**Kick-off memo: low-profile warehouse robot**

Our integration group fits out parts warehouses for mid-size distributors. They move wheeled-in storage racks by hand today and want it automated without replacing the racks. We need a low mobile robot that drives under a rack, lifts it, carries it and sets it down. We will build 50 a year.

**Racks and building**
- Payload 300 kg. The rack's flat underside is 330 mm above the floor, with 950 mm clear between its legs. The legs must rise at least 20 mm, within 6 s.
- The robot is at most 1,350 mm long and turns on the spot, without a rack, in a 1.6 m aisle.
- The mezzanine lift takes 500 kg, robot and load together.
- Floors are dusty concrete at 5 to 35 °C, with 3% ramps and door sills up to 10 mm.

**Duty**
- 1.2 m/s, laden.
- An 8-hour shift on one charge, from a 48 V supply.
- The existing docks charge at up to 15 A. Their two contacts meet the robot's tail one above the other, 185 and 215 mm above the floor.

**Safety**
- Laden and at full speed, it stops within 0.7 m of a stop signal.
- A raised rack stays up when power or any part of the drive fails. One person can then lower it by hand, with the robot still under the rack.
- Detection of people to ISO 3691-4, performance level d, all round.

**Money**
- Parts and labour under €20,000 a robot.
- One-off tooling under €10,000 for the whole project. The series is too small to carry more.

Processes and suppliers are open. Please come back with a layout, the load cases behind it, and an honest list of what still needs proof.

The designer's answer:

**1. Start from the gap under the rack**

The rack's underside is at 330 mm. I set the lowered deck at 296 mm and the stroke at 60 mm. The first 34 mm closes the gap and the remaining 26 mm raises the legs. The base is 1,200 x 800 mm, with the drive axle at mid-length, so the corners sweep a circle of 1.4 m.

I estimate 150 kg for the robot, so 450 kg laden, or 4.4 kN. That leaves room under the 500 kg limit for a welded steel frame. The deck and most covers are aluminium.

**2. Keep grip on the tyres, laden and empty**

Two driven wheels and four casters let the robot turn on the spot. Six wheels on a rigid frame would unload the drivers at the first hollow.

The sill sets the grip. A 100 mm caster wheel meeting a 10 mm step needs 30/40 of its load as horizontal pull. The rear pair carries about 1.4 kN, so it needs 1,050 N. At a friction of 0.6 each tyre must press with 875 N.

- *Sprung drive wheels under a fixed frame:* two springs would push with 1,750 N. The empty robot weighs 1,470 N and would be lifted off its casters.
- *Chosen, a rocker on each side:* it joins a drive wheel and a front caster, so tyre load grows with payload. The pivot is 140 mm ahead of the axle. The trailing caster touches down 195 mm ahead of the pivot. The tyre gets 195/335 of about 1,500 N. The 450 N spring adds 87 N and the drive's own weight some 20 N: about 980 N.

Two tyres then grip with about 1,180 N. Tilting by 2.8 degrees either way allows 18 mm between the floor heights under wheel and caster swivel.

**3. Size the wheel drive**

- Ramp at 3%, accelerating at 0.5 m/s², with 1.5% rolling drag: 450 x (0.5 + 0.29 + 0.15) = 423 N, or 17 Nm a wheel.
- Motor: 1.27 Nm x 20 x 0.9 = 23 Nm rated. At 147 rpm the 156.4 mm tyre runs at 1.2 m/s.
- A tyre climbing the sill: 980 N x 38 mm = 37 Nm. The drive peaks at 66 Nm and the gearbox allows 70 Nm.
- Braking at 1.5 m/s²: 675 N, or 26 Nm a wheel, for 0.8 s.

The gearbox reaches into the wheel and its output bearing carries the tyre. The rocker arm is 20 mm aluminium plate. Beside the tyre it narrows to 54 mm, where tyre load and full grip together bend it with about 57 MPa.

**4. Lift at four points from one motor**

A scissor with 500 mm arms, folded to 100 mm, stands at 11.5 degrees. Lifting 3.15 kN (payload and deck) would take 3.15/tan 11.5° = 15 kN, and it would fill the battery's place. Four motors would need four drivers and electronic synchronising.

I use four Tr18 x 4 screws, joined by one toothed belt to a 15:1 worm gearbox. The motor is the same type as in the wheels.

- Speed: 3,000/15 = 200 rpm, or 13 mm/s; 60 mm takes 4.5 s.
- Force: about 6,500 N at rated motor torque, with efficiencies of 0.7, 0.95 and 0.33. The rating is held to 4,800 N.
- The deck's middle is 60 mm behind the axle, so the rear screws take 62%, or about 1 kN each. A stall at 7 kN gives 2.2 kN each, as long as the deck is caught in its middle. The screws, with nuts of 29 mm, are rated at 3.4 kN, and each stands in two angular contact bearings 7201, back to back. Plain 6201 bearings would fit the same seats, but catalogues allow each about 0.8 kN of thrust: enough in use if the pair shares it, too little at stall. A 7201 takes the stall thrust singly; a run at stall is to be tested.
- Gearbox: 6.4 Nm in use and about 14 Nm at stall, against 18 Nm.

Four 20 mm rods in 80 mm ball bushings take the side loads.

**5. Hold the rack with everything broken**

The screws' lead angle is 4.5 degrees. Greased bronze with a friction of 0.1 holds up to about 6 degrees, so the nuts lock on them. The rack stays up without belt or brake. Two switches watch the rear beam itself, and the robot drives only on one of them, so a deck stuck between them halts it. A tooth jumped on a front pulley goes unseen, but moves that corner by only 4/28 = 0.14 mm.

A lead nut can wear out or strip, and alone it would drop its corner of the rack. So a bronze safety nut stands on the beam round each screw. A lead nut of 42 mm would fill its place; one of 29 mm ends inside the beam and leaves 12 mm above it. The safety nut's thread has 1 mm of play. On the bench it is turned down to the beam, then back to the next of its eight hole positions, 0.5 mm apart, and screwed down. That leaves 0.5 to 1 mm under its thread, so it runs free until the lead nut fails. Its three turns, about 300 mm², then carry 1 kN at 3.3 MPa; the lead nut's rated 3.4 kN puts 4.7 MPa on its own thread. At each service the bare beam is lifted at every screw: at 0.4 mm of play the lead nut is changed.

For a dead robot, a 6 mm hexagon key enters from the tail and turns the worm through a mitre gearbox, while a key switch holds the motor's brake open from a buffer battery. Lifting the full load takes about 0.7 Nm, but 60 mm takes 225 turns.

**6. Let the frame be inaccurate**

Welding pulls a 1.2 m frame by more than screws and guides tolerate. Milling it afterwards needs a large machine for every frame. Instead, small pads are welded on, then drilled, tapped and reamed through jigs. Shim packs of 0 to 5 mm level the seats. Each lift base and rocker foot finds its place on two dowels, one in a hole and one in a slot, which takes up the error in their distance.

**7. See out under the body**

A recessed neck leaves a 30 mm slot round the robot. One lidar at the front left and one at the rear right look through it. At the front lidar the neck stands 30 mm outboard, 95 mm behind, and hides a wedge of atan(30/95) = 17.5 degrees along the left side. Two range sensors watch that wedge. Certified scanners would need a taller slot and more money, so I use small ones, which miss the brief.

**8. Covers without press tools**

The tooling limit rules out pressed or moulded covers. The panels are 2 mm aluminium, laser cut and bent, with a 45 degree shoulder. Only the two rear corners curve both ways; those are printed in nylon and painted. Seams are 1 mm, and 2 mm at the corners, for the frame's scatter.

**9. Power and leads**

The 48 V, 30 Ah battery stands in the middle. Electronics sit on two trays. Leads pass the rockers and the lift in ducts. Each wheel motor's leads have a free bow to a fixed holder, and the deck's safety edge has a rolling loop.

**Making, at 50 a year**
- Chassis: mostly 3 mm S235 sheet and 40 x 40 x 2 tube, laser cut, bent, sawn, welded and powder coated.
- Lift bases, beams, carriers, hangers and feet: 6061 bar or plate, milled and anodised. The lift bases' bearing seats and rod sockets are bored in one setting.
- Deck: 5 mm 6061 plate, with ribs, skirt and legs welded beneath.
- Tyres: polyurethane moulded on turned rims. Caster cups: spun.
- Bought: motors, gearboxes, screws, bushings, casters, battery, sensors and controls.

**Assembly and service**
1. Weld, jig-drill and coat the chassis. Fit light bars, lidars, range sensors and ducts.
2. Fit the equipped nose.
3. Shim the seats. Lower the bench-built rockers on springs and dowels, then fit arches, cups and casters.
4. Set on both tested lift units, then the lift drive. Lay the belt and tension it with the jack screw.
5. Fit trays, harness, rear corners, top cover and battery.
6. Lower the deck on four pins, lock it with set screws through the open sides, and close the panels.

A wheel slides 39 mm outward and drops out through the floor. With deck and battery out, a wheel motor draws off inward.

**Check against the brief**
- Payload 300 kg: met by calculation for a load centred on the deck, 3.15 kN with the deck against 4.8 kN. How far a load may stand off the middle has to be worked out. So has a lower force limit for a deck caught at one corner, which can load that screw beyond 3.4 kN. The screws' bearings at stall: to be tested.
- Speed 1.2 m/s and 3% ramps: met, 17 Nm against 23 Nm.
- Rack: met. Height is 296 mm under 330 mm, the legs rise 26 mm against the 20 mm needed, and the stroke takes 4.5 s of 6 s.
- Size: met. Over the stop buttons it is 1,226 mm long (limit 1,350 mm) and 847 mm wide (950 mm between the legs), and it turns in 1.4 m (aisle 1.6 m).
- Goods lift: met at an estimated 450 kg against 500 kg; weigh the first robot.
- Sills of 10 mm: to be tested forwards, and backwards at a run; missed backwards from a standstill. Forwards, the grip is 1,180 N against 1,050 N. Backwards, the rear casters swing round and carry more; both figures are then about 1,200 N, with no margin. Rolling drag tips that to failure, and so does the pull itself, which in reverse lifts the tyres about the pivots. The controller therefore backs the robot over a sill at a run: at 0.5 m/s it brings 450/2 x 0.5² = 56 J. The knock on the edge takes at most (30/50)² of that, or 20 J, and raising the rear pair takes 1,600 N x 10 mm = 16 J, which leaves 20 J. If it is stopped against the sill, it first draws forward for a new run. What the knock really takes, and does to a raised rack, is to be tested. A tyre needs friction of 0.56 to climb, which has to be measured on the dusty floors. The wheel carriers clear the floor by only 12 mm.
- Eight hours: missed if it drives laden without a pause, otherwise not shown. 1,440 Wh allows 180 W on average. Electronics, lights and fans take about 92 W, and rolling laden at 1.2 m/s takes 66 x 1.2/0.9 = 88 W, before other losses, starts and ramps. The buyer must name the share of driving; then the battery has to be sized and a shift tested.
- Dock: to be tested. The contacts are at 185 and 215 mm, behind 20 A protection, but the rear stop button stands 10 mm further out, from 94 mm beside the middle. Whether the existing docks are clear there must be asked of the buyer; if not, the button has to move.
- Dust and temperature: to be tested. Fans have filters, and cups and arches house the wheels.
- Stop within 0.7 m: to be tested. Braking takes 0.48 m, which leaves 0.18 s to react.
- Rack held: met by calculation at rest, without power, motor, gearbox or belt, and with a stripped lead nut, whose load the safety nut takes over at 3.3 MPa. If a screw's bearing collapses, the pulley's hub lands on the bearing cap after 2 mm. Under jolts with a broken belt, and the drop of up to 1 mm onto a safety nut: to be tested.
- Lowered by hand: met by calculation without power, though slowly. Missed with a broken belt or worm gearbox, because the key drives through both, and with a jammed motor, which it must turn too. Each screw needs its own hand drive, and the belt a release, all usable under a raised rack; how the keys get in has to be worked out.
- Detection to level d: missed. The lidars aren't certified, and the left wedge has only range sensors. The tail may swing left only at 0.3 m/s. Certified level d scanners must replace the lidars, and the neck must be set back on the left as it is on the right, so that the front one sees along that side. The taller slot, the leads' way past it and the price have to be worked out, and the view close to both flanks tested.
- Cost and tooling: not costed. Parts and labour must be priced against €20,000, and the tyre mould, spinning form and jigs against €10,000. One motor type, bent sheet, printed corners and an unmilled frame serve them.
- Weak spot in service: the battery comes out only after four side panels and the deck.

The model that follows doesn't have the screws' own hand drives, the belt's release, the certified scanners or the left neck set back. I hold back its release for these, for the battery's size, the costs and the other open points above, and for all the tests, first those of the bearings at stall, the safety nuts and the run at the sills.

design.py (build123d, millimetres) builds the pieces and their assembly, and ends with product, the parts list, where each made piece names the folder of its shop programs. Its other words: bodies: what moves as one, the first standing still; joins: how the copies of a body hold; joints: a tree, each at 0 in the pose drawn; stops: copies that meet at the end of a range; couples: gears, screws, belts and cables; rolls: how it runs on the floor; springs: their two ends; cables: drawn only; order: each copy with the way it comes from, and how far; show: about six seconds of the product at work; along: threaded on before the wire is fixed; carries: the load of its use; yearly: how many are made in a year; spec: the ratings, loads, sizes and flows of such a product; drives: what moves each axis; tools: tool points with their payload. Part 1 of 4:

FILE: design.py
"""Low-profile warehouse mobile robot: two drive wheels on rockers, four casters and a lifting deck. The nose points to -y; left is +x."""

import functools
import math

from build123d import *


# ---------------------------------------------------------------- sizes

# Base
HALF_W, HALF_L, BASE_CUT = 400, 600, 40
BASE_Z, LEDGE_Z = 50, 100
STEEL, ALU = 3, 2  # sheet of the chassis and of the covers
EDGE_BREAK, SMALL_HOLE = 0.3, 80  # cut edges that a hand meets are brushed, but not holes of a smaller girth, which screws and controls cover
FLOOR_Z = BASE_Z + STEEL
NECK_X, NECK_FRONT, NECK_CUT = 378, -480, 30
NECK_REAR, NECK_REAR_CUT, NECK_TOP = 578, 21, 158
TUBE, TUBE_WALL, TUBE_R = 40, 2, 3
TUBE_TOP = FLOOR_Z + TUBE
LIFT_Y, END_MEMBER_Y, END_MEMBER_X = 252, 488, 320  # cross members
CABLE_HOLE_X, CABLE_HOLE_D = 160, 24  # through the end members
PAD, PAD_T, END_PAD, PAD_DOWEL = 30, 8, (-16, 24), 16  # seats of the lift bases, drilled through one jig after welding
SHIM, SHIM_T = (24, 30), 2  # each pack is made up from 0 to 5 thick, until the seats lie in one plane within 0.1
TAP_ROOM, REAMER_ROOM = 14, 10  # in the tube under a pad, wherever the jig puts the hole
DOWEL_L, DOWEL_SEAT, DOWEL_PRESS = 20, PAD_T + SHIM_T, 4.98  # the through holes of pads and yokes take the undersize dowel reamer
FRAME_DOWEL_DEPTH = DOWEL_L - DOWEL_SEAT + SHIM_T + 1  # in feet and lift bases, with room for a pack without leaves
TOW_EYE, TOW_HOLE = (50, 28, 8), 14

# Body
BODY_Z, SHOULDER_Z, TOP_Z = 130, 259, 280
TOP_X = 378
NOSE_Z, NOSE_Y, NOSE_R = 229, -458, 40
NOSE_X = HALF_W - (HALF_L + NOSE_Y)
RECESS_OUT, RECESS_IN, RECESS_DEPTH = 80, 44, 30
SLOPE = math.atan2(TOP_Z - NOSE_Z, HALF_L + NOSE_Y)
CONSOLE_END = -419  # under the deck
SEAMS = (-448, -198, 267, 522)
SEAM_GAP, CORNER_GAP = 1, 2  # wider than a hairline, for the scatter of the welded frame
REAR_R = 70
REAR_SEAM = HALF_W - (HALF_L - SEAMS[3])
RETURN = 18  # the covers' lower flange
PANEL_SCREW_Z, SCREW_OFF = (142, 250), 10
PANEL_SLOT = (8, 6)  # under each screw's head
END_POST_Y = (-440, 507)
REAR_POST_X = HALF_W - (HALF_L - END_POST_Y[1])
POST_Z, POST_W, TOP_TUBE = 134.5, 12, 20
RIVET_NUT_D, RIVET_NUT_L = 6, 10  # M4, in the top frame
FRAME_Z = TOP_Z - ALU
RAIL_SPAN, SIDE_RAIL_W, FRONT_RAIL_W = (-446, 520), 30, 40  # top frame
CORNER_SCREW_Z, CORNER_HOLE, CORNER_WASHER = (170, 215), 7, (12, 4.3, 1.6)  # each screw floats by 1.5 in its post
SIDE_SCREW_X, COVER_SCREW_Y, COVER_SCREW_X, REAR_SCREW_Y = 357, (-330, 40, 440), (-200, 200), 564.5  # all inside the safety edge
CONSOLE_SCREW_X, CONSOLE_SCREW_Y = (-300, 0, 300), -427
NOSE_SCREW_X, NOSE_SCREW_Z, NOSE_FLANGE_X = (-280, -100, 100, 280), 143.5, 325

# Deck
DECK_X, DECK_FRONT, DECK_REAR, DECK_CUT, DECK_R = 383, -461, 581, 20, 50
DECK_Z, DECK_T = 290, 5
MAT_T = 1  # rubber facing, on which a rack keeps its place at a full stop
SKIRT_X, SKIRT_SPAN, SKIRT_H, SKIRT_T, SKIRT_GAP = 343, (-401, 553), 75, 3, 4  # still reaches into the body at full lift
SKIRT_Y, SKIRT_L = sum(SKIRT_SPAN) / 2, SKIRT_SPAN[1] - SKIRT_SPAN[0]
RIB = (8, 50)
EDGE, EDGE_IN, EDGE_LEAD_Y = (8, 6), 4, 75  # safety edge under the rim

# Controls and sensors; places on the console are across it and up its slope
SCREEN_AT, BEZEL, GLASS, BEZEL_CUT = (-167, 77), (160, 98), (150, 88), 6
BEZEL_DEPTH, BEZEL_SCREWS = 18, (60, 25)
BUTTON_AT = ((-56, 108.5), (-56, 82.5))
STOP_AT, SIDE_STOP = (-298, 104), (-419, 228)
STOP_LEGEND, STOP_COLLAR = (40, 1), (25, 3.5)
STOP_TRAVEL = 4
ISOLATOR_AT, ISOLATOR, ISOLATOR_SCREWS = (187, 83), 62, 24
ISOLATOR_SQUARE = 5  # shaft from handle to switch
CAMERA, CAMERA_Z = (84, 20), 177
CAMERA_DEPTH, CAMERA_SCREWS = 23, 22.5
LENS, LENS_Z, LENS_FROM_SIDE, LENS_PROUD = (121, 22.5), 154.5, 86, 4
LENS_R = 1.5
LENS_SPIGOT, LENS_DEPTH, LENS_SCREWS, LENS_THREAD, REAR_LENS_X = (111, 13), 6.5, 45, 7.2, 220
LAMP_DEPTH = LENS_DEPTH + 3.5
FAN, FAN_AT, FAN_SCREWS = 80, (-256.5, 204.5), 35.75
FAN_DEPTH, FILTER_T = 25, 6
LIDAR_AT, SEAT_D, SEAT_H = (348, -545), 84, 60
SEAT_RECESS, SEAT_RECESS_Z = (26, 4, 0.6), 52.5
SEAT_SHELF, SEAT_EAR_R, SEAT_EARS, LIDAR_SCREWS = 35, 50, (45, 135, 225), 20
LIDAR_WALL = [(374.9, 539), (-290, 539), (-345, 484), (-374.6, 292)]  # the neck is set back to here for the rear lidar's view
TAIL_WINDOW_Y, THIN = 554, 2  # where the left neck opens; sheet of that wall, its hood and the motor pans
SONAR_X, SONAR_Y, SONAR_Z, SONAR_HOLE = 310, (-398, 468), 75, 18.5
GLOW_X, GLOW_Y, GLOW_SIDE, GLOW_END = 365, 560, 820, 480  # light bars under the floor
GLOW_HOLE, GLOW_SLOT = 3.5, 6.5  # a round hole at the lead's end and a slot at the far one
CHARGE_Z, CHARGE_BLOCK, CONTACT, CONTACT_Y, CONTACT_SCREWS = 200, (120, 70), (80, 12, 10), 15, 25
CHARGE_SCREWS, CONTACT_CHAMFER, CONTACT_THREAD, LUG_POST = (52, 27), 1.5, 6, 15
REAR_STOP_X, RELEASE_X, SERVICE_X, ANTENNA_X, VENT_X = 110, -140, -95, 270, range(175, 236, 12)  # on the rear panel
VENT, VENT_Z = (6, 50), 215

# Drive wheels
TRACK, WHEEL_D, WHEEL_W, RIM_D = 580, 156.4, 38.1, 141
AXLE_Z, WHEEL_X = WHEEL_D / 2, TRACK / 2
WHEEL_GAP, HUB_FACE, HUB_SPIGOT, HUB_PCD = 13.95, 35, 66, 84  # from the gearbox flange
FLANGE_X = WHEEL_X - WHEEL_W / 2 - WHEEL_GAP
FLANGE_D, FLANGE_T, FLANGE_PCD, PILOT = 128, 13, 114.5, 96
WHEEL_RATIO, WORM_RATIO = 20, 15
MOTOR, MOTOR_SCREWS, MOTOR_ENDS = 60, 24.75, (80, 112, 134.5)  # ends of stator, brake and encoder
CARRIER_T, CARRIER_R, CARRIER_SCREWS, CARRIER_DOWELS = 12, 66, (-54, -24, 24, 54), (-39, 39)
CARRIER_THREAD, RIM_WALL, RIM_SINK = 14, 8.5, 5.5
DOWEL_PROUD, DOWEL_SLOT = 8, (6, 5.04)  # proud of the yoke; of every pair of dowels one enters a reamed hole, the other a slot that points at it
DOWEL_DEPTH = DOWEL_PROUD + 1
# Motor, gearbox and wheel pass the floor. The wheel comes off from below; with the battery out, the motor is drawn off inward and passes under the belt.
WELL_X, WELL_Y = (70, 234, 351), (60, 86)
ARCH_X, ARCH_H, ARCH_FOOT, ARCH_SCREWS = (271, 346), 119, 108, ((286, 331), 100)
PAN_END, PAN_H = 238, 15

# Rockers: each joins a drive wheel and a front caster, and gives the wheel about 60% of what its pivot carries.
# A tyre presses with 430 N under the empty robot and with 980 N under the laden one.
PIVOT_X, PIVOT_Y, PIVOT_Z, PIVOT_D, ROCK = 280, -140, 96, 16, 2.8
YOKE_Z, YOKE_T, YOKE_X, YOKE_Y = 144, 20, (208, 215, 315), (-412, -112, 116)
HANGER, HANGER_SCREWS, HANGER_DOWELS = (40, 67, 60), (14, 11), (-24, 24)
PIVOT_BUSH, PIVOT_FLANGE = (22, 20), (28, 3)
FOOT, FOOT_BASE, FOOT_SCREWS, M8_DEPTH = (50, 50, 100), 10, (42, 15), 17
FOOT_GAP = HANGER[2] + 2 * PIVOT_FLANGE[1] + 0.4
FOOT_PAD, HEAD_ROOM = (154, 120, 10), 18
FOOT_Z = FLOOR_Z + FOOT_PAD[2] + SHIM_T
SPRING_WIRE, SPRING_D, SPRING_COILS, SPRING_FREE, SPRING_Y = 4.5, 32, 8, 93, -205  # 25 N/mm, 450 N as fitted
SEAT_FLANGE, SEAT_SPIGOT = (36, 2), (22, 10)
SPRING_Z = FOOT_Z + SEAT_FLANGE[1]
SPRING_L = YOKE_Z - SEAT_FLANGE[1] - SPRING_Z
BUMP, BUMP_STUD, BUMP_X, TAIL_STOP, STOP_POST = (25, 35), 10, 250, (240, 102), 43.5

# Casters
CASTER_X, CASTER_Y, CASTER_H, CASTER_D, TRAIL, CASTER_WELL = 260, 370, 130, 100, 35, 196
CASTER_PLATE, CASTER_BOLTS, CASTER_BRIDGE = (100, 80), (40, 30), (100, 220, 8)
CUP, CUP_HOLE = [(0, 0), (67, 0, 8), (94, 46, 22), (94, 86)], 10  # radius and depth of the outer face
CUP_TOP = CASTER_H + ALU
SPACER_Y, SPACER_L = (-55, 70), 35  # outward from the caster's axis

# Lift
STROKE, SCREW_X, GUIDE_X = 60, 150, 85
OVERTRAVEL = 3  # from each end switch to its rubber buffer
SCREW_D, LEAD = 18, 4  # Tr18 x 4: with a lead angle of 4.5 degrees each screw holds its load without belt or brake
LIFT_BASE, LIFT_BOLTS, GUIDE_SOCKET = (412, 50, 25), (-183, -40, 40, 183), 15
LIFT_BASE_Z = TUBE_TOP + PAD_T + SHIM_T
LIFT_TOP = LIFT_BASE_Z + LIFT_BASE[2]
BEARING_D, BEARING_W, JOURNAL, CAP_SCREWS = 32, 10, 12, 17  # 7201, in pairs back to back
ROD_D, ROD_THREAD, SPIGOT, BUFFER_T, STOP_WASHER = 20, 17, 14, 2, (28, 9, 3)
SPIGOT_FIT = SPIGOT - 0.03
BUSH_D, BUSH_L, BUSH_FLANGE, BUSH_SCREWS = 32, 80, 8, 15.2  # LMK20LUU
BEAM, NUT_D, NUT_SCREWS, DRIVER_HOLE = (430, 50, 20), 28, 13.4, 15
NUT_FLANGE, NUT_L, NUT_HOLE = 10, 19, NUT_D + 0.1  # the lead nut ends inside the beam
SAFETY_NUT = (8, 12)  # flange and length, on top of the beam
GUIDE_L = BUSH_L + STROKE + 2 * (OVERTRAVEL + BUFFER_T)
BEAM_TOP = LIFT_TOP + BUFFER_T + OVERTRAVEL + BUSH_L - BUSH_FLANGE
BEAM_Z = BEAM_TOP - BEAM[2]
SWITCH_X, SWITCH_L, SWITCH_GAP, SWITCH_NUT = 114, 30, 1.5, 4  # two inductive end switches look at the rear beam's side
SWITCH_Z = (BEAM_Z, BEAM_TOP + STROKE)
SWITCH_BRACKET_W, SWITCH_SCREWS = 20, [(SWITCH_X, 12), (SWITCH_X, -12)]
LEG, LEG_X, PIN_D, PIN_NECK, PIN_HOLE = (20, 50), 200, 12, 8, 12.5
PIN_Y = 12  # inward from the beam's middle, so that a straight driver passes the posts
TEETH, PULLEY_D, PULLEY_L, BELT_W, BELT_T = 28, 43.4, 34, 15, 2  # 5GT
KEY, KEY_Z, KEY_SEAT, KEYWAY = (4, 20), 18, 2.5, 3.98  # DIN 6885 on a 12 mm shaft, tight in its P9 keyway
BELT_Z = LIFT_TOP + 16.5
WORM_AT, WORM_OFFSET, WORM_H, WORM_FLANGE, WORM_SCREWS = (-45, 405), 30, 63, 55, 23
IDLER_D, IDLER_X, IDLER_Y = 32, 70, 295  # so far apart that the belt leaves the gearbox's screws free
IDLERS = [(WORM_AT[0] + s * IDLER_X, IDLER_Y) for s in (1, -1)]
MOTOR_PLATE_Z, MOTOR_PLATE_T, MOTOR_PLATE, PILLAR = 119, 8, ((-139, 53), (281, 462)), 20
JACK_LUG, JACK_DROP, JACK_HOLE = (30, 8, 22), 12, 9  # its key comes in from the tail, through the lidar wall
# Hand drive: a mitre gearbox on the worm's free end takes a 6 mm hexagon key, which comes in from the tail under the rear panel
WORM_HALF, WORM_STUB, MITRE, MITRE_SCREWS, MITRE_THREAD, MITRE_BOSS = 40, (9, 10), 36, 13, 11, (20, 8)
HAND_KEY, HAND_SLOPE, HAND_GUIDE_L, HAND_HOLE = 6, math.radians(9), 156, 12
PILLAR_THREAD, CAP_THREAD, LEG_THREAD = 14, 10, 20  # depths
PILLARS = [(-85, 294), (-5, 294), (-127, 438), (40, 438)]

# Battery and electrics
BATTERY, STRAP_Y, STRAP_W, STRAP_SCREW_X = (180, 410, 160), 140, 30, 108
BATTERY_Z = FLOOR_Z + 2 + 3
BATTERY_TRAY_W = 132  # between the motors' wells
HANDLE, HANDLE_Y = (120, 14, 10), 70
FRONT_TRAY, REAR_TRAY, TRAY_LIP = (202, -404, -288), (325, 292, 548), 14  # half width, front and rear edge
TRAY_PILLARS = [(x, y) for x in (146, -146) for y in (-385, -305)]
TRAY_Z = (MOTOR_PLATE_Z + SPACER_L, CUP_TOP + CASTER_BRIDGE[2] + SPACER_L)
TRAY_TOP = TRAY_Z[1] + ALU
BOARD, BOARD_SCREWS, STANDOFF = (150, 90, 1.6), (70, 40), 10
BOARD_AT = ((-120, -345), (-170, 350))
DIN_Y, DIN_SPAN, DIN_SCREWS = 500, (-324, 324), (-290, 0, 290)
GROMMET_AT, GROMMET_HOLE = ((110, 425), (-150, 425)), 40
BELT_WINDOW = (76, 80, 8)  # in the rear tray, over the worm gearbox's screws and pulley
BUSH_HOLE, MOTOR_LEAD, HOLDER_Y, LOOP_BOW = 12, 8, 185, 25
DUCT, DUCT_L, DUCT_AT, DUCT_SCREWS, DUCT_SCREW_UP = (25, 40), 700, (-80, 130), (-300, 0, 300), 10  # on the neck
LEAD_DUCT_L, LEAD_DUCT_AT, LEAD_DUCT_SCREWS = 140, (295, 250), (38, 62)  # past the ends of the rear lift beam
# Units on the trays: centre, size, and the half pitches of their screws
UNITS = {
    "Computer": ((50, -345), (160, 100, 55), (65, 35)),
    "Inertial unit": ((180, -345), (40, 40, 20), (14, 14)),
    "Wheel driver": ((230, 375), (160, 100, 40), (86, 40)),
    "Lift driver": ((45, 365), (80, 110, 32), (30, 61)),
    "Braking resistor": ((-45, 325), (66, 28, 24), (18, 19)),
    "Router": ((-285, 375), (70, 80, 25), (25, 46)),
}
UNIT_FLANGE_T, UNIT_FLANGE_RIM = 3, 5  # those on the rear tray are screwed down from above
# Devices on the rail: the middle of each copy, and their width
DEVICES = {
    "Distribution block": ((290,), 66),
    "Contactor": ((230, 180), 45),
    "Precharge relay": ((135,), 36),
    "Safety relay": ((40,), 150),
    "Speed monitor": ((-60,), 45),
    "Release unit": ((-115,), 60),
    "Converter 24 V": ((-165,), 36),
    "Converter 12 V": ((-205,), 36),
    "Converter 5 V": ((-245,), 36),
    "Charge diode": ((-290,), 50),
}
DEVICE_SHOULDER = 42


def row(y, pitch, *names):
    """Sockets side by side, from -x to +x."""
    return {name: ((k - (len(names) - 1) / 2) * pitch, y) for k, name in enumerate(names)}


# Sockets and terminals, in each unit's own plan (the computer's in its front face)
SOCKETS = {
    "Computer": {"lidar 1": (60, 24), "watchdog": (35, 24), "camera 1": (10, 24), "camera 2": (-15, 24), "screen": (-40, 24), "bus": (-65, 24),
                 "inertial": (60, 44), "can": (35, 44), "power": (10, 44), "hub": (-15, 44), "lan": (-40, 44), "lidar 2": (-65, 44)},
    "Inertial unit": {"usb": (0, 0)},
    "Wheel driver": {**row(-35, 20, "minus link", "resistor", "bus", "right motor", "right encoder", "left encoder", "can"),
                     **row(35, 20, "plus link", "plus", "torque off", "ramp", "brakes", "minus", "left motor")},
    "Lift driver": {"plus": (25, 45), "motor": (25, 25), "encoder": (25, 0), "minus": (25, -25), "bus": (25, -45), "torque off": (-25, 45), "direction": (-25, 25), "brake": (-25, 0), "can": (-25, -25)},
    "Braking resistor": {"lead": (20, 0)},
    "Router": {"power": (20, 25), "lan": (0, -25), "antenna 1": (0, 25), "antenna 2": (-20, 25)},
    "Battery": {"plus": (65, 180), "minus": (20, 180), "charge minus": (-15, 180), "can": (-60, 180)},
    "Distribution block": {"plus in": (20, -35), "minus in": (0, -35), "minus out": (-20, -35), "plus out": (20, 35), "branch 1": (5, 35), "branch 2": (-10, 35), "branch 3": (-25, 35)},
    "Contactor": {**row(-35, 10, "feedback", "tap", "out"), **row(35, 20, "coil", "in")},
    "Precharge relay": {"in": (-10, -35), "out": (10, -35), "coil": (0, 35)},
    "Safety relay": {**row(-35, 10, "deck down", "deck up", "deck edge", "stop 3", "lift torque off", "direction", "scanner 2", "stop 1", "stop 2", "scanner 1", "torque off", "ramp", "feedback 2", "feedback 1"),
                     **row(35, 10, "monitor", "release", "stop loop", "supply out", "supply", "charging", "watchdog", "reset", "sonar 1", "sonar 2", "stop 4", "coil 1", "coil 2", "precharge")},
    "Speed monitor": {**row(-35, 10, "right in", "left in", "right out", "left out"), **row(35, 10, "select 2", "select 1"), "link": (15, 35)},
    "Release unit": {**row(-35, 10, "right brake", "left brake", "lift brake", "lift driver", "wheel driver"), **row(35, 10, "switch", "supply", "stop loop", "state")},
    "Charge diode": {**row(-35, 10, "signal", "minus", "plus"), **row(35, 10, "socket minus", "socket plus", "dock minus", "dock plus")},
    "Converter": {"in": (-10, 35), "out 1": (10, 35), "out 2": (10, -35), "out 3": (-10, -35)},
    "Input board": {"sonar 1": (-55, -35), "sonar 2": (-40, -35), "sonar 3": (-25, -35), "sonar 4": (-10, -35), "button 1": (5, -35), "button 2": (20, -35), "bus in": (35, -35), "bus out": (50, -35),
                    "supply": (-55, 35), "lamp 1": (-25, 35), "lamp 2": (-10, 35), "glow 1": (5, 35), "glow 2": (20, 35), "fan 1": (35, 35), "fan 2": (50, 35)},
}
SOCKET_H = 5

# ---------------------------------------------------------------- features that pieces share

CUT = Mode.SUBTRACT
X, Y, Z = Vector(1, 0, 0), Vector(0, 1, 0), Vector(0, 0, 1)
FRONT = Plane((0, 0, 0), x_dir=X, z_dir=-Y)  # x across, y up
SIDE = Plane((0, 0, 0), x_dir=Y, z_dir=X)  # x to the rear, y up
CONSOLE = Plane((0, -HALF_L, NOSE_Z), x_dir=X, z_dir=(0, -math.sin(SLOPE), math.cos(SLOPE)))
FACET = Plane((HALF_W, 0, SHOULDER_Z), x_dir=Y, z_dir=(1, 0, 1))
PITCH = {3: 0.5, 4: 0.7, 5: 0.8, 6: 1, 8: 1.25}


def four(x, y):
    return [(x, y), (-x, y), (-x, -y), (x, -y)]


def around(centres, x, y):
    return [(a + u, b + v) for a, b in centres for u, v in four(x, y)]


def mirrored(points):
    """The points of the left side, then those of the right."""
    return [(s * x, y) for s in (1, -1) for x, y in points]


def ring(d, count, start=0):
    return [(d / 2 * math.cos(a), d / 2 * math.sin(a)) for a in (math.radians(start + 360 * k / count) for k in range(count))]


def block(x0, x1, y0, y1, z0, z1, mode=Mode.ADD):
    with Locations(((x0 + x1) / 2, (y0 + y1) / 2, (z0 + z1) / 2)):
        Box(abs(x1 - x0), abs(y1 - y0), abs(z1 - z0), mode=mode)


def disc(d, z0, z1, at=((0, 0),), plane=Plane.XY, mode=Mode.ADD):
    with Locations(*[plane.location * Pos(x, y, (z0 + z1) / 2) for x, y in at]):
        Cylinder(d / 2, abs(z1 - z0), mode=mode)


def bore(d, z0, z1, at=((0, 0),), plane=Plane.XY):
    disc(d, z0, z1, at, plane, CUT)


def tapped(d, z, depth, at=((0, 0),), plane=Plane.XY):
    """Blind thread from the face at z, with three pitches of core hole under it; a negative depth goes up."""
    bore(d, z, z - depth, at, plane)
    bore(d - PITCH[d], z, z - depth - math.copysign(3 * PITCH[d], depth), at, plane)


def reamed(z, depth, at, plane=Plane.XY):
    """Blind hole for a 5 mm dowel, with 1 mm of core hole under it."""
    bore(5, z, z - depth, at, plane)
    bore(4.8, z, z - depth - 1, at, plane)


def hole_and_slot(pins, plane, depth=DOWEL_DEPTH):
    """Takes two dowels that stand on the plane's x axis: the first locates, the second only clocks."""
    reamed(0, depth, [(x, 0) for x in pins], plane)
    slab(slot(*DOWEL_SLOT, pins[1]), -depth, 0, plane, CUT)


def seat(d, z, depth, at=((0, 0),)):
    """A fitting bore from the face at z, with a lead-in of 0.5."""
    bore(d, z, z - depth, at)
    with Locations(*[Pos(x, y, z - math.copysign(0.25, depth)) * Rot(0 if depth > 0 else 180, 0, 0) for x, y in at]):
        Cone(d / 2, d / 2 + 0.5, 0.5, mode=CUT)


def path(points, closed=False):
    """Lines through the points; a point (x, y, r) is rounded."""
    corners, edges, spots = [Vector(p[0], p[1]) for p in points], [], []
    for k, (p, c) in enumerate(zip(points, corners)):
        if len(p) > 2 and p[2]:
            a, b = (corners[k - 1] - c).normalized(), (corners[(k + 1) % len(corners)] - c).normalized()
            half = math.radians(a.get_angle(b)) / 2
            start, end = c + a * (p[2] / math.tan(half)), c + b * (p[2] / math.tan(half))
            edges.append(Edge.make_three_point_arc(start, c + (a + b).normalized() * (p[2] / math.sin(half) - p[2]), end))
            spots.append((start, end))
        else:
            spots.append((c, c))
    pairs = zip(spots, spots[1:] + spots[:1] if closed else spots[1:])
    return edges + [Edge.make_line(a[1], b[0]) for a, b in pairs if (a[1] - b[0]).length > 1e-6]


def outline(points):
    return Face(Wire(path(points, True)))


def inset(points, t, closed=False):
    """The same path, t further to its left."""
    corners, moved = [Vector(p[0], p[1]) for p in points], []
    for k, (p, c) in enumerate(zip(points, corners)):
        before = (c - corners[k - 1]).normalized() if k or closed else (corners[1] - c).normalized()
        after = (corners[(k + 1) % len(corners)] - c).normalized() if k < len(corners) - 1 or closed else before
        q = c + Z.cross(before + after) * (t / (1 + before.dot(after)))
        moved.append((q.X, q.Y, max(p[2] - math.copysign(1, before.cross(after).Z) * t, 0) if len(p) > 2 and p[2] else 0))
    return moved


def bends(points, t, r=None):
    """Gives each corner of a sheet's right-hand face the radius of its bend: r inside, unless the point has its own."""
    rounded = [points[0]]
    for a, b, c in zip(points, points[1:], points[2:]):
        left = (b[0] - a[0]) * (c[1] - b[1]) > (b[1] - a[1]) * (c[0] - b[0])
        rounded.append(b if len(b) > 2 else (*b, (r or t) + t * left))
    return rounded + [points[-1]]


def strip(points, t, r=None):
    """Section of a bent sheet, which lies to the left of the points."""
    face = bends(points, t, r)
    return outline(face + inset(face, t)[::-1])


def cut_edges(part, point):
    """The edges round that face of a sheet on which the point lies, over all its bends."""
    owners = {}
    for face in part.faces():
        for edge in face.edges():
            owners.setdefault(edge, []).append(face)
    skin = [min(part.faces(), key=lambda f: f.distance_to(point))]
    for face in skin:
        skin += [f for e in face.edges() for f in owners[e] if f not in skin and f.normal_at(e @ 0.5).dot(face.normal_at(e @ 0.5)) > 0.999]
    rim = [e for e, faces in owners.items() if sum(f in skin for f in faces) == 1]
    return ShapeList(e for loop in edges_to_wires(rim) if loop.length > SMALL_HOLE for e in loop.edges())


def rect(w, h, r=0, x=0, y=0):
    return outline([(x + a, y + b, r) for a, b in four(w / 2, h / 2)])


def clipped(w, h, c):
    return outline([(w / 2, h / 2 - c), (w / 2 - c, h / 2), (c - w / 2, h / 2), (-w / 2, h / 2 - c), (-w / 2, c - h / 2), (c - w / 2, -h / 2), (w / 2 - c, -h / 2), (w / 2, c - h / 2)])


def slot(w, h, x=0, y=0):
    return rect(w, h, min(w, h) / 2, x, y)


def slab(face, z0, z1, plane=Plane.XY, mode=Mode.ADD):
    extrude(plane.offset(z0) * face, amount=z1 - z0, dir=plane.z_dir, mode=mode)


def turned(profile, mode=Mode.ADD):
    """A body of revolution about z, from points (radius, z)."""
    revolve(Plane.XZ * outline(profile), Axis.Z, mode=mode)


def tube(w, h, wall, z0, z1, plane):
    slab(rect(w, h, TUBE_R), z0, z1, plane)
    slab(rect(w - 2 * wall, h - 2 * wall, max(TUBE_R - wall, 0)), z0, z1, plane, CUT)


def washer(d, bore_d, t):
    with BuildPart() as p:
        disc(d, 0, t)
        bore(bore_d, 0, t)
    return p.part


def hexagon(flats):
    return outline(ring(flats / math.cos(math.pi / 6), 6))


def sockets(name, z, d=9):
    """Keyed sockets on a unit's top face."""
    for x, y in SOCKETS[name].values():
        slab(outline([(x - d / 2, y - d / 2), (x + d / 2, y - d / 2), (x + d / 2, y + d / 4), (x + d / 4, y + d / 2), (x - d / 2, y + d / 2)]), z, z + SOCKET_H)


def place(x, y, z, up=Z, right=None):
    up = Vector(up)
    return Plane((x, y, z), x_dir=right or (X if abs(up.normalized().Z) > 0.99 else Z.cross(up)), z_dir=up).location


# ---------------------------------------------------------------- chassis

SIDES = (Location(), Rot(0, 0, 180))  # the left side, and the same turned to the right
BASE = [(HALF_W, BASE_CUT - HALF_L), (HALF_W, HALF_L - BASE_CUT), (HALF_W - BASE_CUT, HALF_L), (BASE_CUT - HALF_W, HALF_L),
        (-HALF_W, HALF_L - BASE_CUT), (-HALF_W, BASE_CUT - HALF_L), (BASE_CUT - HALF_W, -HALF_L), (HALF_W - BASE_CUT, -HALF_L)]
INSIDE_BAND = inset([(*p, 2 * STEEL) for p in BASE], STEEL + 0.1, True)
NECK = [(NECK_X - NECK_CUT, NECK_FRONT), (NECK_X, NECK_FRONT + NECK_CUT), (NECK_X, NECK_REAR - NECK_REAR_CUT), (NECK_X - NECK_REAR_CUT, NECK_REAR)]
CASTERS = mirrored([(CASTER_X, -CASTER_Y)]) + mirrored([(CASTER_X, CASTER_Y)])
PIVOT = [(PIVOT_X, PIVOT_Y)]
ARCH_HOLES = [(x, s * ARCH_SCREWS[1]) for x in ARCH_SCREWS[0] for s in (1, -1)]
LIDARS = [(s * LIDAR_AT[0], s * LIDAR_AT[1]) for s in (1, -1)]
SEAT_SCREWS = [(SEAT_EAR_R * math.cos(math.radians(a)), SEAT_EAR_R * math.sin(math.radians(a))) for a in SEAT_EARS]
GLOW_SCREWS = four(GLOW_X, GLOW_SIDE / 2 - 8) + four(GLOW_END / 2 - 8, GLOW_Y)
GLOW_LEADS = [(GLOW_X, -305), (-GLOW_X, 305), (-150, -GLOW_Y), (150, GLOW_Y)]


def make_floor(brushed=True):
    with BuildPart() as p:
        slab(outline(INSIDE_BAND), 0, STEEL)
        bore(CASTER_WELL, 0, STEEL, CASTERS)
        well = [(WELL_X[0], WELL_Y[0]), (WELL_X[1], WELL_Y[0]), (WELL_X[1], WELL_Y[1]), (WELL_X[2], WELL_Y[1])]
        for s in (1, -1):
            slab(outline([(s * x, y, 8) for x, y in well + [(x, -y) for x, y in well[::-1]]]), 0, STEEL, mode=CUT)
        bore(SEAT_D + 0.8, 0, STEEL, LIDARS)
        bore(3, 0, STEEL, [(s * (LIDAR_AT[0] + x), s * (LIDAR_AT[1] + y)) for s in (1, -1) for x, y in SEAT_SCREWS] + GLOW_SCREWS)
        bore(6.4, 0, STEEL, four(STRAP_SCREW_X, STRAP_Y))  # clinch nuts M5
        bore(BUSH_HOLE, 0, STEEL, GLOW_LEADS)
        for x, y in mirrored([(PIVOT_X + s * FOOT_SCREWS[0], PIVOT_Y) for s in (1, -1)]):  # the foot pads are drilled, and the feet bolted, from below
            slab(slot(HEAD_ROOM, 2 * FOOT_SCREWS[1] + HEAD_ROOM, x, y), 0, STEEL, mode=CUT)
        bore(TAP_ROOM, 0, STEEL, mirrored([(PIVOT_X, SPRING_Y)]))
        bore(4, 0, STEEL, mirrored(ARCH_HOLES))
        if brushed:
            chamfer(cut_edges(p.part, (0, 0, 0)), EDGE_BREAK)
    return p.part


def band(side, brushed):
    """Half of the band: one end and one side, from the middle of one cut corner to the middle of the opposite one."""
    middle = (HALF_W - BASE_CUT / 2, HALF_L - BASE_CUT / 2)
    with BuildPart() as p:
        slab(strip([(-middle[0], -middle[1]), BASE[6], BASE[7], BASE[0], BASE[1], middle], STEEL), 0, LEDGE_Z - BASE_Z)
        bore(SONAR_HOLE, HALF_L - 5, HALF_L, [(s * SONAR_X, SONAR_Z - BASE_Z) for s in (1, -1)], FRONT)
        bore(SONAR_HOLE, HALF_W - 5, HALF_W, [(side * y, SONAR_Z - BASE_Z) for y in SONAR_Y], SIDE)
        if brushed:  # the welded ends stay square
            chamfer(cut_edges(p.part, (HALF_W, 0, STEEL)).filter_by(Axis.Z, reverse=True), EDGE_BREAK)
    return p.part


def make_band_left(brushed=True):
    return band(1, brushed)


def make_band_right(brushed=True):
    return band(-1, brushed)


def make_ledge():
    room = NECK[:2] + [(NECK_X, LIDAR_WALL[0][1]), *LIDAR_WALL[1:3], (-NECK_X, LIDAR_WALL[3][1]), (-NECK[1][0], NECK[1][1]), (-NECK[0][0], NECK[0][1])]
    with BuildPart() as p:
        slab(outline(INSIDE_BAND), 0, STEEL)
        slab(outline([(x, y, 5) for x, y, _ in inset(room, 2 * STEEL, True)]), 0, STEEL, mode=CUT)
        bore(SEAT_D + 0.8, 0, STEEL, LIDARS)
    return p.part


def make_neck_left():
    with BuildPart() as p:
        slab(strip([(0, NECK_FRONT), *NECK, (0, NECK_REAR)], STEEL), 0, NECK_TOP - LEDGE_Z)
        bore(6, -NECK_FRONT - 5, -NECK_FRONT, [(x, NOSE_SCREW_Z - LEDGE_Z) for x in NOSE_SCREW_X if x > 0], FRONT)
        bore(4, NECK_X - STEEL, NECK_X, [(DUCT_AT[0] + y, DUCT_AT[1] + DUCT_SCREW_UP - LEDGE_Z) for y in DUCT_SCREWS], SIDE)
        block(0, HALF_W, TAIL_WINDOW_Y, HALF_L, 0, BODY_Z - LEDGE_Z, CUT)  # the rear lidar looks along the tail
    return p.part


def make_neck_right():
    with BuildPart() as p:
        add(make_neck_left().mirror(Plane.YZ))
        block(-HALF_W, 0, LIDAR_WALL[3][1], HALF_L, 0, BODY_Z - LEDGE_Z, CUT)  # and along the right side
    return p.part


def make_lidar_wall():
    with BuildPart() as p:
        slab(strip(LIDAR_WALL, THIN), 0, BODY_Z - LEDGE_Z)
        y = LIDAR_WALL[0][1]
        rise = (y - WORM_AT[1] + WORM_OFFSET) * math.tan(HAND_SLOPE)
        bore(HAND_HOLE, -y, THIN - y, [(WORM_AT[0] - WORM_HALF - MITRE / 2, MOTOR_PLATE_Z - WORM_H / 2 + rise - LEDGE_Z)], FRONT)
        bore(JACK_HOLE, -y, THIN - y, [(WORM_AT[0], MOTOR_PLATE_Z - JACK_DROP - LEDGE_Z)], FRONT)
    return p.part


def make_lidar_hood():
    """Closes the body above the rear lidar's view, from the wall to the neck."""
    neck = [(*q, 2 * STEEL) for q in NECK[2:] + [(-x, y) for x, y in NECK[:1:-1]]]
    inside = inset([(NECK_X, LIDAR_WALL[0][1] - THIN), *neck, (-NECK_X, LIDAR_WALL[3][1] - THIN)], STEEL + 0.1)
    with BuildPart() as p:
        slab(outline(inside + inset(LIDAR_WALL, THIN)[:0:-1]), 0, THIN)
    return p.part


PAD_SCREWS, BASE_DOWELS = [(x, 0) for x in (*LIFT_BOLTS, BUMP_X, -BUMP_X)], mirrored([(LIFT_BOLTS[-1] + PAD_DOWEL, 0)])


def make_cross_member():
    with BuildPart() as p:
        tube(TUBE, TUBE, TUBE_WALL, STEEL - HALF_W, HALF_W - STEEL, SIDE)
        bore(TAP_ROOM, 0, TUBE / 2, PAD_SCREWS)
        bore(REAMER_ROOM, 0, TUBE / 2, BASE_DOWELS)
    return p.part


def make_end_member():
    with BuildPart() as p:
        tube(TUBE, TUBE, TUBE_WALL, -END_MEMBER_X, END_MEMBER_X, SIDE)
        bore(CABLE_HOLE_D, -TUBE, TUBE, [(s * CABLE_HOLE_X, 0) for s in (1, -1)], FRONT)
    return p.part


def make_rail():
    with BuildPart() as p:
        tube(TUBE, TUBE, TUBE_WALL, TUBE / 2 - LIFT_Y, LIFT_Y - TUBE / 2, FRONT)
        bore(5, -TUBE / 2, -TUBE / 2 + TUBE_WALL, [(0, 0)], SIDE)  # vent
    return p.part


def make_pad():
    with BuildPart() as p:
        slab(rect(PAD, PAD), 0, PAD_T)
        bore(8, 0, PAD_T)
    return p.part


def make_end_pad():
    """x points outward from the lift base's screw."""
    with BuildPart() as p:
        block(*END_PAD, -PAD / 2, PAD / 2, 0, PAD_T)
        bore(8, 0, PAD_T)
        bore(DOWEL_PRESS, 0, PAD_T, [(PAD_DOWEL, 0)])
    return p.part


def make_shim():
    """A pack of leaves; its slot lets each slide in beside a slackened screw."""
    with BuildPart() as p:
        slab(rect(*SHIM, 2), 0, SHIM_T)
        slab(slot(9, SHIM[1] + 9, 0, SHIM[1] / 2), 0, SHIM_T, mode=CUT)
    return p.part


FOOT_PAD_Y = TUBE / 2 - LIFT_Y + FOOT_PAD[1] / 2 - PIVOT_Y
FOOT_DOWELS = [(s * FOOT_SCREWS[0], 0) for s in (1, -1)]


def make_foot_pad():
    """Takes a rocker's load to the side rail and the cross member; its origin lies under the pivot."""
    with BuildPart() as p:
        slab(rect(*FOOT_PAD[:2], 0, 0, FOOT_PAD_Y), 0, FOOT_PAD[2])
        bore(9, 0, FOOT_PAD[2], four(*FOOT_SCREWS))
        bore(DOWEL_PRESS, 0, FOOT_PAD[2], FOOT_DOWELS)
        bore(6, 0, FOOT_PAD[2], [(0, SPRING_Y - PIVOT_Y)])
    return p.part


def make_foot_shim():
    """A pack of leaves under foot and spring seat alike, so that the spring's preload stays."""
    x, y, tongue = FOOT[2] / 2, FOOT[0] / 2, SEAT_FLANGE[0] / 2
    half = [(x, y, 2), (x, -y, 2), (tongue, -y, 2), (tongue, SPRING_Y - PIVOT_Y - tongue, 2)]
    with BuildPart() as p:
        slab(outline([(-a, *rest) for a, *rest in half] + half[::-1]), 0, SHIM_T)
        bore(9, 0, SHIM_T, four(*FOOT_SCREWS))
        bore(5.5, 0, SHIM_T, FOOT_DOWELS)
        bore(6.6, 0, SHIM_T, [(0, SPRING_Y - PIVOT_Y)])
    return p.part


def make_stop_post():
    with BuildPart() as p:
        slab(rect(BUMP[0], BUMP[0]), 0, STOP_POST)
        tapped(8, STOP_POST, PILLAR_THREAD)
    return p.part


def make_tow_eye():
    """Hangs under an end member; y up."""
    l, h, t = TOW_EYE
    with BuildPart() as p:
        slab(outline([(l / 2, 0), (-l / 2, 0), (-l / 2, -h, h - TOW_HOLE / 2), (l / 2, -h, h - TOW_HOLE / 2)]), -t / 2, t / 2)
        bore(TOW_HOLE, -t, t, [(0, -h / 2 + 1)])
    return p.part


def make_motor_pan():
    """Shuts the floor under a wheel's motor."""
    x, y = WELL_X[0] - THIN, WELL_Y[0] + THIN
    with BuildPart() as p:
        slab(strip([(-y, PAN_H), (-y, 0), (y, 0), (y, PAN_H)], THIN), x + 3 * THIN, PAN_END, SIDE)
        slab(strip([(x, PAN_H), (x, 0), (x + 4 * THIN, 0)], THIN), 3 * THIN - y, y - 3 * THIN, FRONT)
    return p.part


def make_wheel_arch():
    half = [(WELL_Y[1], ARCH_H - ALU), (WELL_Y[1], 0), (ARCH_FOOT, 0)]
    with BuildPart() as p:
        slab(strip([(-y, z) for y, z in half[::-1]] + half, ALU), *ARCH_X, SIDE)
        bore(4.5, 0, ALU, ARCH_HOLES)
    return p.part


def make_pillar():
    with BuildPart() as p:
        slab(rect(PILLAR, PILLAR), 0, MOTOR_PLATE_Z - FLOOR_Z)
        tapped(6, MOTOR_PLATE_Z - FLOOR_Z, PILLAR_THREAD)
    return p.part


def make_caster_bridge():
    w, l, t = CASTER_BRIDGE
    with BuildPart() as p:
        slab(strip([(l / 2, TUBE_TOP - CUP_TOP), (l / 2, t), (-l / 2, t), (-l / 2, TUBE_TOP - CUP_TOP)], t, 1.5 * t), -w / 2, w / 2, SIDE)
        bore(8, 0, t, four(*CASTER_BOLTS))
        bore(6, 0, t, [(0, y) for y in SPACER_Y])
        bore(4, 0, t, mirrored([(LEAD_DUCT_AT[0] - CASTER_X, LEAD_DUCT_AT[1] + y - CASTER_Y) for y in LEAD_DUCT_SCREWS]))
    return p.part


def make_battery_tray():
    end = BATTERY[1] / 2 + 3
    with BuildPart() as p:
        slab(strip([(-end, 35), (-end, 0), (end, 0), (end, 35)], 2), -BATTERY_TRAY_W / 2, BATTERY_TRAY_W / 2, SIDE)
    return p.part


POST_H = FRAME_Z - 2 - POST_Z


def make_post():
    """One stands behind each edge of a panel, mitred under its shoulder; x points outward. All threads of a side are drilled through one jig after welding."""
    with BuildPart() as p:
        slab(rect(TOP_TUBE, POST_W), 0, POST_H)
        slab(outline([(-TOP_TUBE / 2, POST_H), (TOP_TUBE / 2, POST_H - TOP_TUBE), (TOP_TUBE / 2, POST_H)]), -POST_W, POST_W, FRONT, CUT)
        bore(5, -TOP_TUBE, TOP_TUBE, [(0, z - POST_Z) for z in PANEL_SCREW_Z], SIDE)
        bore(CORNER_HOLE, -POST_W, POST_W, [(0, z - POST_Z) for z in CORNER_SCREW_Z], FRONT)
    return p.part


RAIL_X, RAIL_Z = NECK_X - SIDE_RAIL_W / 2, FRAME_Z - TOP_TUBE / 2


def top_rail(side):
    with BuildPart() as p:
        tube(SIDE_RAIL_W, TOP_TUBE, TUBE_WALL, -RAIL_SPAN[1], -RAIL_SPAN[0], FRONT)
        bore(RIVET_NUT_D, 0, TOP_TUBE, [(side * (SIDE_SCREW_X - RAIL_X), y) for y in COVER_SCREW_Y])
    return p.part


def make_top_rail_left():
    return top_rail(1)


def make_top_rail_right():
    return top_rail(-1)


FRONT_RAIL_Y = RAIL_SPAN[0] + FRONT_RAIL_W / 2


def make_front_rail():
    with BuildPart() as p:
        tube(FRONT_RAIL_W, TOP_TUBE, TUBE_WALL, SIDE_RAIL_W - NECK_X, NECK_X - SIDE_RAIL_W, SIDE)
        bore(RIVET_NUT_D, 0, TOP_TUBE, [(x, CONSOLE_SCREW_Y - FRONT_RAIL_Y) for x in CONSOLE_SCREW_X])
    return p.part


REAR_RAIL_Y = NECK_REAR - TOP_TUBE / 2


def make_rear_rail():
    with BuildPart() as p:
        tube(TOP_TUBE, TOP_TUBE, TUBE_WALL, 2 - REAR_SEAM, REAR_SEAM - 2, SIDE)
        bore(RIVET_NUT_D, 0, TOP_TUBE, [(x, REAR_SCREW_Y - REAR_RAIL_Y) for x in COVER_SCREW_X])
    return p.part


# ---------------------------------------------------------------- covers

NOSE_END = SEAMS[0] - SEAM_GAP / 2
NOSE_HALF = [(RECESS_IN, RECESS_DEPTH - HALF_L), (RECESS_OUT, -HALF_L), (NOSE_X, -HALF_L, NOSE_R), (HALF_W, NOSE_Y), (HALF_W, NOSE_END)]
NOSE = bends([(-x, *rest) for x, *rest in NOSE_HALF[::-1]] + NOSE_HALF, ALU)
SHOULDER = [(HALF_W - RETURN, BODY_Z), (HALF_W, BODY_Z), (HALF_W, SHOULDER_Z), (TOP_X + 1.6, SHOULDER_Z + HALF_W - TOP_X - 1.6)]
FLANKS = [place(s * (RECESS_IN + RECESS_OUT) / 2, RECESS_DEPTH / 2 - HALF_L, CAMERA_Z, (-s * RECESS_DEPTH, RECESS_IN - RECESS_OUT, 0)) for s in (1, -1)]
LENS_AT = [place(s * (HALF_W - LENS_FROM_SIDE / math.sqrt(2)), NOSE_Y - LENS_FROM_SIDE / math.sqrt(2), LENS_Z, (s, -1, 0)) for s in (1, -1)]
LENS_AT += [place(s * REAR_LENS_X, HALF_L, LENS_Z, Y) for s in (1, -1)]
FACET_UNDER = HALF_W + SHOULDER_Z - ALU * math.sqrt(2)  # x + z on a facet's inner face
CONSOLE_UNDER = NOSE_Z - ALU / math.cos(SLOPE)  # height of the console's inner face over the front wall


def under_console(y):
    return CONSOLE_UNDER + (y + HALF_L) * math.tan(SLOPE)


# Where console, corner facet and slanted wall meet
PEAK_Y = (FACET_UNDER - HALF_W + NOSE_Y - under_console(0)) / (1 + math.tan(SLOPE))
PEAK_X = HALF_W - NOSE_Y + PEAK_Y


def lens_window(at):
    slab(slot(LENS_SPIGOT[0] + 0.6, LENS_SPIGOT[1] + 0.6), -ALU - 1, 1, Plane(at), CUT)

def make_nose_wall(brushed=True):
    """The upright faces of the nose, bent from one strip; its top edge follows the console."""
    rise = FACET_UNDER + 0.5
    with BuildPart(mode=Mode.PRIVATE) as room:
        slab(outline([(-HALF_L - 10, 0), (0, 0), (0, under_console(0) - 0.1), (-HALF_L - 10, under_console(-HALF_L - 10) - 0.1)]), -HALF_W - 10, HALF_W + 10, SIDE)
        slab(outline([(rise, 0), (0, rise), (-rise, 0)]), 0, HALF_L + 10, FRONT, Mode.INTERSECT)
    with BuildPart() as p:
        for edge in path(NOSE):
            face = (Face.extrude(Pos(0, 0, BODY_Z) * edge, (0, 0, TOP_Z)) & room.part).face()
            outward = face.normal_at().dot(Vector(face.center().X * (abs(face.center().X) > NOSE_X), -HALF_L / 10, 0)) > 0
            thicken(face, amount=-ALU if outward else ALU)
        for at in FLANKS:
            slab(slot(CAMERA[1] + 0.6, CAMERA[0] + 0.6), -ALU - 1, 1, Plane(at), CUT)
        for at in LENS_AT[:2]:
            lens_window(at)
        if brushed:  # the upper edge is welded and ground flush
            chamfer([e for e in cut_edges(p.part, (0, RECESS_DEPTH - HALF_L, CAMERA_Z)) if e.center().Z < CONSOLE_UNDER - 1], EDGE_BREAK)
    return p.part


def make_console(brushed=True):
    half = [NOSE[5], NOSE[6], NOSE[7], (PEAK_X, PEAK_Y), (TOP_X + 0.15, NOSE_Y - 0.8), (TOP_X + 0.15, CONSOLE_END + 20)]
    half = [(x, (y + HALF_L) / math.cos(SLOPE) - ALU * math.tan(SLOPE), *r) for x, y, *r in half]
    with BuildPart() as p:
        slab(strip([(CONSOLE_END, TOP_Z), (NOSE_Y, TOP_Z), (-HALF_L - 10, NOSE_Z - 10 * math.tan(SLOPE))], ALU), -HALF_W, HALF_W, SIDE)
        slab(outline([(-x, *rest) for x, *rest in half[::-1]] + half), -40, 5, CONSOLE, Mode.INTERSECT)
        slab(Pos(*SCREEN_AT) * clipped(BEZEL[0] - 4, BEZEL[1] - 4, BEZEL_CUT - 1), -5, 1, CONSOLE, CUT)
        bore(22.3, -5, 1, [STOP_AT], CONSOLE)
        bore(16.2, -5, 1, BUTTON_AT, CONSOLE)
        bore(12, -5, 1, [ISOLATOR_AT], CONSOLE)
        bore(4.5, -5, 1, [(ISOLATOR_AT[0] + x, ISOLATOR_AT[1] + y) for x, y in four(ISOLATOR_SCREWS, ISOLATOR_SCREWS)], CONSOLE)
        bore(5.5, FRAME_Z, TOP_Z, [(x, CONSOLE_SCREW_Y) for x in CONSOLE_SCREW_X])
        if brushed:
            chamfer(cut_edges(p.part, CONSOLE.from_local_coords((0, ISOLATOR_AT[1]))), EDGE_BREAK)
    return p.part


def make_nose_facet():
    """The shoulder's end on the nose: x runs to the rear from the corner, y up the shoulder."""
    up = lambda x: (HALF_W - x) * math.sqrt(2) - ALU
    with BuildPart() as p:
        slab(outline([(0, 0), (NOSE_END - NOSE_Y, 0), (NOSE_END - NOSE_Y, up(TOP_X + 0.23)), (-0.6, up(TOP_X + 0.23)), (PEAK_Y - NOSE_Y + 1, up(PEAK_X - 0.2))]), -ALU / 2, ALU / 2)
    return p.part


def make_nose_floor():
    back = NECK_FRONT - 2 * ALU - 1
    front = inset(NOSE, ALU + 0.1)[2:-2]
    x = front[-1][0] + back - front[-1][1]
    with BuildPart() as p:
        slab(outline([(-x, back), *front, (x, back)]), 0, ALU)
        slab(strip([(back, 0), (NECK_FRONT, 0), (NECK_FRONT, NOSE_SCREW_Z + 7.5 - BODY_Z)], ALU), -NOSE_FLANGE_X, NOSE_FLANGE_X, SIDE)
        bore(6.4, -NECK_FRONT, -NECK_FRONT + ALU, [(x, NOSE_SCREW_Z - BODY_Z) for x in NOSE_SCREW_X], FRONT)  # clinch nuts M5
    return p.part


def make_camera_bracket():
    """In the camera's frame: y up, z outward."""
    foot = BODY_Z + ALU - CAMERA_Z
    with BuildPart() as p:
        slab(strip([(CAMERA_SCREWS + 7, 0), (foot, 0), (foot, -22)], ALU), -12, 12, SIDE)
        bore(3.4, -ALU, 0, [(0, s * CAMERA_SCREWS) for s in (1, -1)])
    return p.part


def panel(y0, y1, screws):
    """A length of side wall with shoulder and lower flange, at the place of the left side."""
    slab(strip(SHOULDER, ALU), -y1 + SEAM_GAP / 2, -y0 - SEAM_GAP / 2, FRONT)
    for y in screws:
        for z in PANEL_SCREW_Z:
            slab(slot(*PANEL_SLOT, y, z), HALF_W - ALU, HALF_W, SIDE, CUT)


PANEL_SCREWS = [(END_POST_Y[0], SEAMS[1] - SCREW_OFF), (SEAMS[1] + SCREW_OFF, SEAMS[2] - SCREW_OFF), (SEAMS[2] + SCREW_OFF, END_POST_Y[1])]


def make_fan_panel_left():
    with BuildPart() as p:
        panel(SEAMS[0], SEAMS[1], PANEL_SCREWS[0])
        slab(rect(FAN + 0.6, FAN + 0.6, 4.3, *FAN_AT), HALF_W - ALU, HALF_W, SIDE, CUT)
        bore(22.3, HALF_W - ALU, HALF_W, [SIDE_STOP], SIDE)
    return p.part


def make_fan_panel_right():
    with BuildPart() as p:
        add(make_fan_panel_left().mirror(Plane.YZ))
    return p.part


def make_middle_panel(brushed=True):
    half = (SEAMS[2] - SEAMS[1]) / 2
    with BuildPart() as p:
        panel(-half, half, (SCREW_OFF - half, half - SCREW_OFF))
        if brushed:
            chamfer(cut_edges(p.part, (HALF_W, 0, LENS_Z)), EDGE_BREAK)
    return p.part


def make_tail_panel_left():
    with BuildPart() as p:
        panel(SEAMS[2], SEAMS[3], PANEL_SCREWS[2])
    return p.part


def make_tail_panel_right():
    with BuildPart() as p:
        add(make_tail_panel_left().mirror(Plane.YZ))
    return p.part


def make_rear_panel(brushed=True):
    with BuildPart() as p:
        panel(-REAR_SEAM, REAR_SEAM, (-REAR_POST_X, REAR_POST_X))
        for s in (1, -1):
            lens_window(place(HALF_W, s * REAR_LENS_X, LENS_Z, X))
        slab(rect(76, 50, 5, 0, CHARGE_Z), HALF_W - ALU, HALF_W, SIDE, CUT)
        bore(4.5, HALF_W - ALU, HALF_W, [(y, CHARGE_Z + z) for y, z in four(*CHARGE_SCREWS)], SIDE)
        bore(22.3, HALF_W - ALU, HALF_W, [(-x, CHARGE_Z) for x in (REAR_STOP_X, SERVICE_X)], SIDE)
        bore(16.2, HALF_W - ALU, HALF_W, [(-RELEASE_X, CHARGE_Z)], SIDE)
        bore(6.5, HALF_W - ALU, HALF_W, mirrored([(ANTENNA_X, VENT_Z)]), SIDE)
        for y, z in mirrored([(x, VENT_Z) for x in VENT_X]):  # air outlet
            slab(slot(*VENT, y, z), HALF_W - ALU, HALF_W, SIDE, CUT)
        if brushed:
            chamfer(cut_edges(p.part, (HALF_W, 0, LENS_Z)), EDGE_BREAK)
    return p.part


CORNER_FLAT = HALF_L - REAR_R - SEAMS[3] + SEAM_GAP / 2 - CORNER_GAP
CORNER_LUG = END_POST_Y[1] + POST_W / 2 - (HALF_L - REAR_R)
CORNER_SCREW_R = NECK_X + TOP_TUBE / 2 - (HALF_W - REAR_R)


def make_rear_corner():
    """About the centre of its radius. Two lugs at each end bear on a post."""
    section = Plane.XZ * strip([(REAR_R - 12, BODY_Z)] + [(x - HALF_W + REAR_R, z) for x, z in SHOULDER[1:]], ALU + 0.5, 1.5)
    across = Plane((0, 0, 0), z_dir=(1, -1, 0))
    with BuildPart(mode=Mode.PRIVATE) as end:
        extrude(section, amount=CORNER_FLAT, dir=-Y)
        for z in CORNER_SCREW_Z:
            block(CORNER_SCREW_R - 7, REAR_R - ALU - 0.3, CORNER_LUG, 0, z - 8, z + 8)
            bore(5, -CORNER_LUG, -CORNER_LUG - 10, [(CORNER_SCREW_R, z)], FRONT)  # heat-set inserts M4
    with BuildPart() as p:
        revolve(section, Axis.Z, 90)
        add([end.part, end.part.mirror(across)])
    return p.part


def make_top_cover(brushed=True):
    """A frame round the deck's skirt; with the deck off, battery, wheel motors and the rear tray's units lift out through it."""
    front, r = CONSOLE_END + SEAM_GAP, REAR_R - HALF_W + TOP_X
    rear = HALF_L - HALF_W + TOP_X
    with BuildPart() as p:
        slab(outline([(TOP_X, front), (TOP_X, rear, r), (-TOP_X, rear, r), (-TOP_X, front)]), 0, ALU)
        slab(rect(2 * (SKIRT_X + SKIRT_GAP), SKIRT_L + 2 * SKIRT_GAP, 2 * SKIRT_T + SKIRT_GAP, 0, SKIRT_Y), 0, ALU, mode=CUT)
        bore(5.5, 0, ALU, COVER_SCREWS)
        if brushed:
            chamfer(cut_edges(p.part, (TOP_X - ALU, 0, ALU)), EDGE_BREAK)
    return p.part


COVER_SCREWS = [(s * SIDE_SCREW_X, y) for s in (1, -1) for y in COVER_SCREW_Y] + [(x, REAR_SCREW_Y) for x in COVER_SCREW_X]


def make_fan_bracket():
    """Holds the fan flush in its panel and guards its back; y up, z outward from the panel's face."""
    inner, foot = FAN / 2 + 2.2, FAN / 2 + 12.5
    with BuildPart() as p:
        slab(strip([(foot, -ALU), (inner, -ALU), (inner, -FAN_DEPTH), (-inner, -FAN_DEPTH), (-inner, -ALU), (-foot, -ALU)], ALU), -FAN / 2 - 1.5, FAN / 2 + 1.5, SIDE)
        for y in range(-27, 28, 9):
            slab(slot(2 * round(math.sqrt(37 ** 2 - y * y)), 6.5, 0, y), -FAN_DEPTH - ALU, -FAN_DEPTH, mode=CUT)
        bore(5.5, -FAN_DEPTH - ALU, -FAN_DEPTH, four(FAN_SCREWS, FAN_SCREWS))
    return p.part


def make_bezel():
    with BuildPart() as p:
        slab(clipped(*BEZEL, BEZEL_CUT), 0, 2)
        slab(clipped(BEZEL[0] - 4.8, BEZEL[1] - 4.8, BEZEL_CUT - 1), -BEZEL_DEPTH, 0)
        slab(clipped(GLASS[0] + 0.6, GLASS[1] + 0.6, 4), -10, 2, mode=CUT)
        slab(rect(96, 64, 6), -BEZEL_DEPTH, -10, mode=CUT)
        bore(2.3, -BEZEL_DEPTH, -11, four(*BEZEL_SCREWS))
    return p.part


def make_touchscreen():
    with BuildPart() as p:
        slab(clipped(*GLASS, 4), -10, 0.5)
        block(-20, 20, 5, 25, -16, -10)  # socket for video, touch and supply
    return p.part


def make_screen_clamp():
    reach = BEZEL[1] / 2 + 3
    with BuildPart() as p:
        slab(strip([(reach, -ALU), (reach, -BEZEL_DEPTH), (-reach, -BEZEL_DEPTH), (-reach, -ALU)], ALU), -7, 7, SIDE)
        bore(3.4, -BEZEL_DEPTH - ALU, -BEZEL_DEPTH, [(0, s * BEZEL_SCREWS[1]) for s in (1, -1)])
    return p.part


def make_lens():
    with BuildPart() as p:
        slab(slot(*LENS), 0, LENS_PROUD)
        fillet(p.edges().group_by(Axis.Z)[-1], LENS_R)
        slab(slot(*LENS_SPIGOT), -LENS_DEPTH, 0)
        tapped(3, -LENS_DEPTH, -LENS_THREAD, [(s * LENS_SCREWS, 0) for s in (1, -1)])
    return p.part
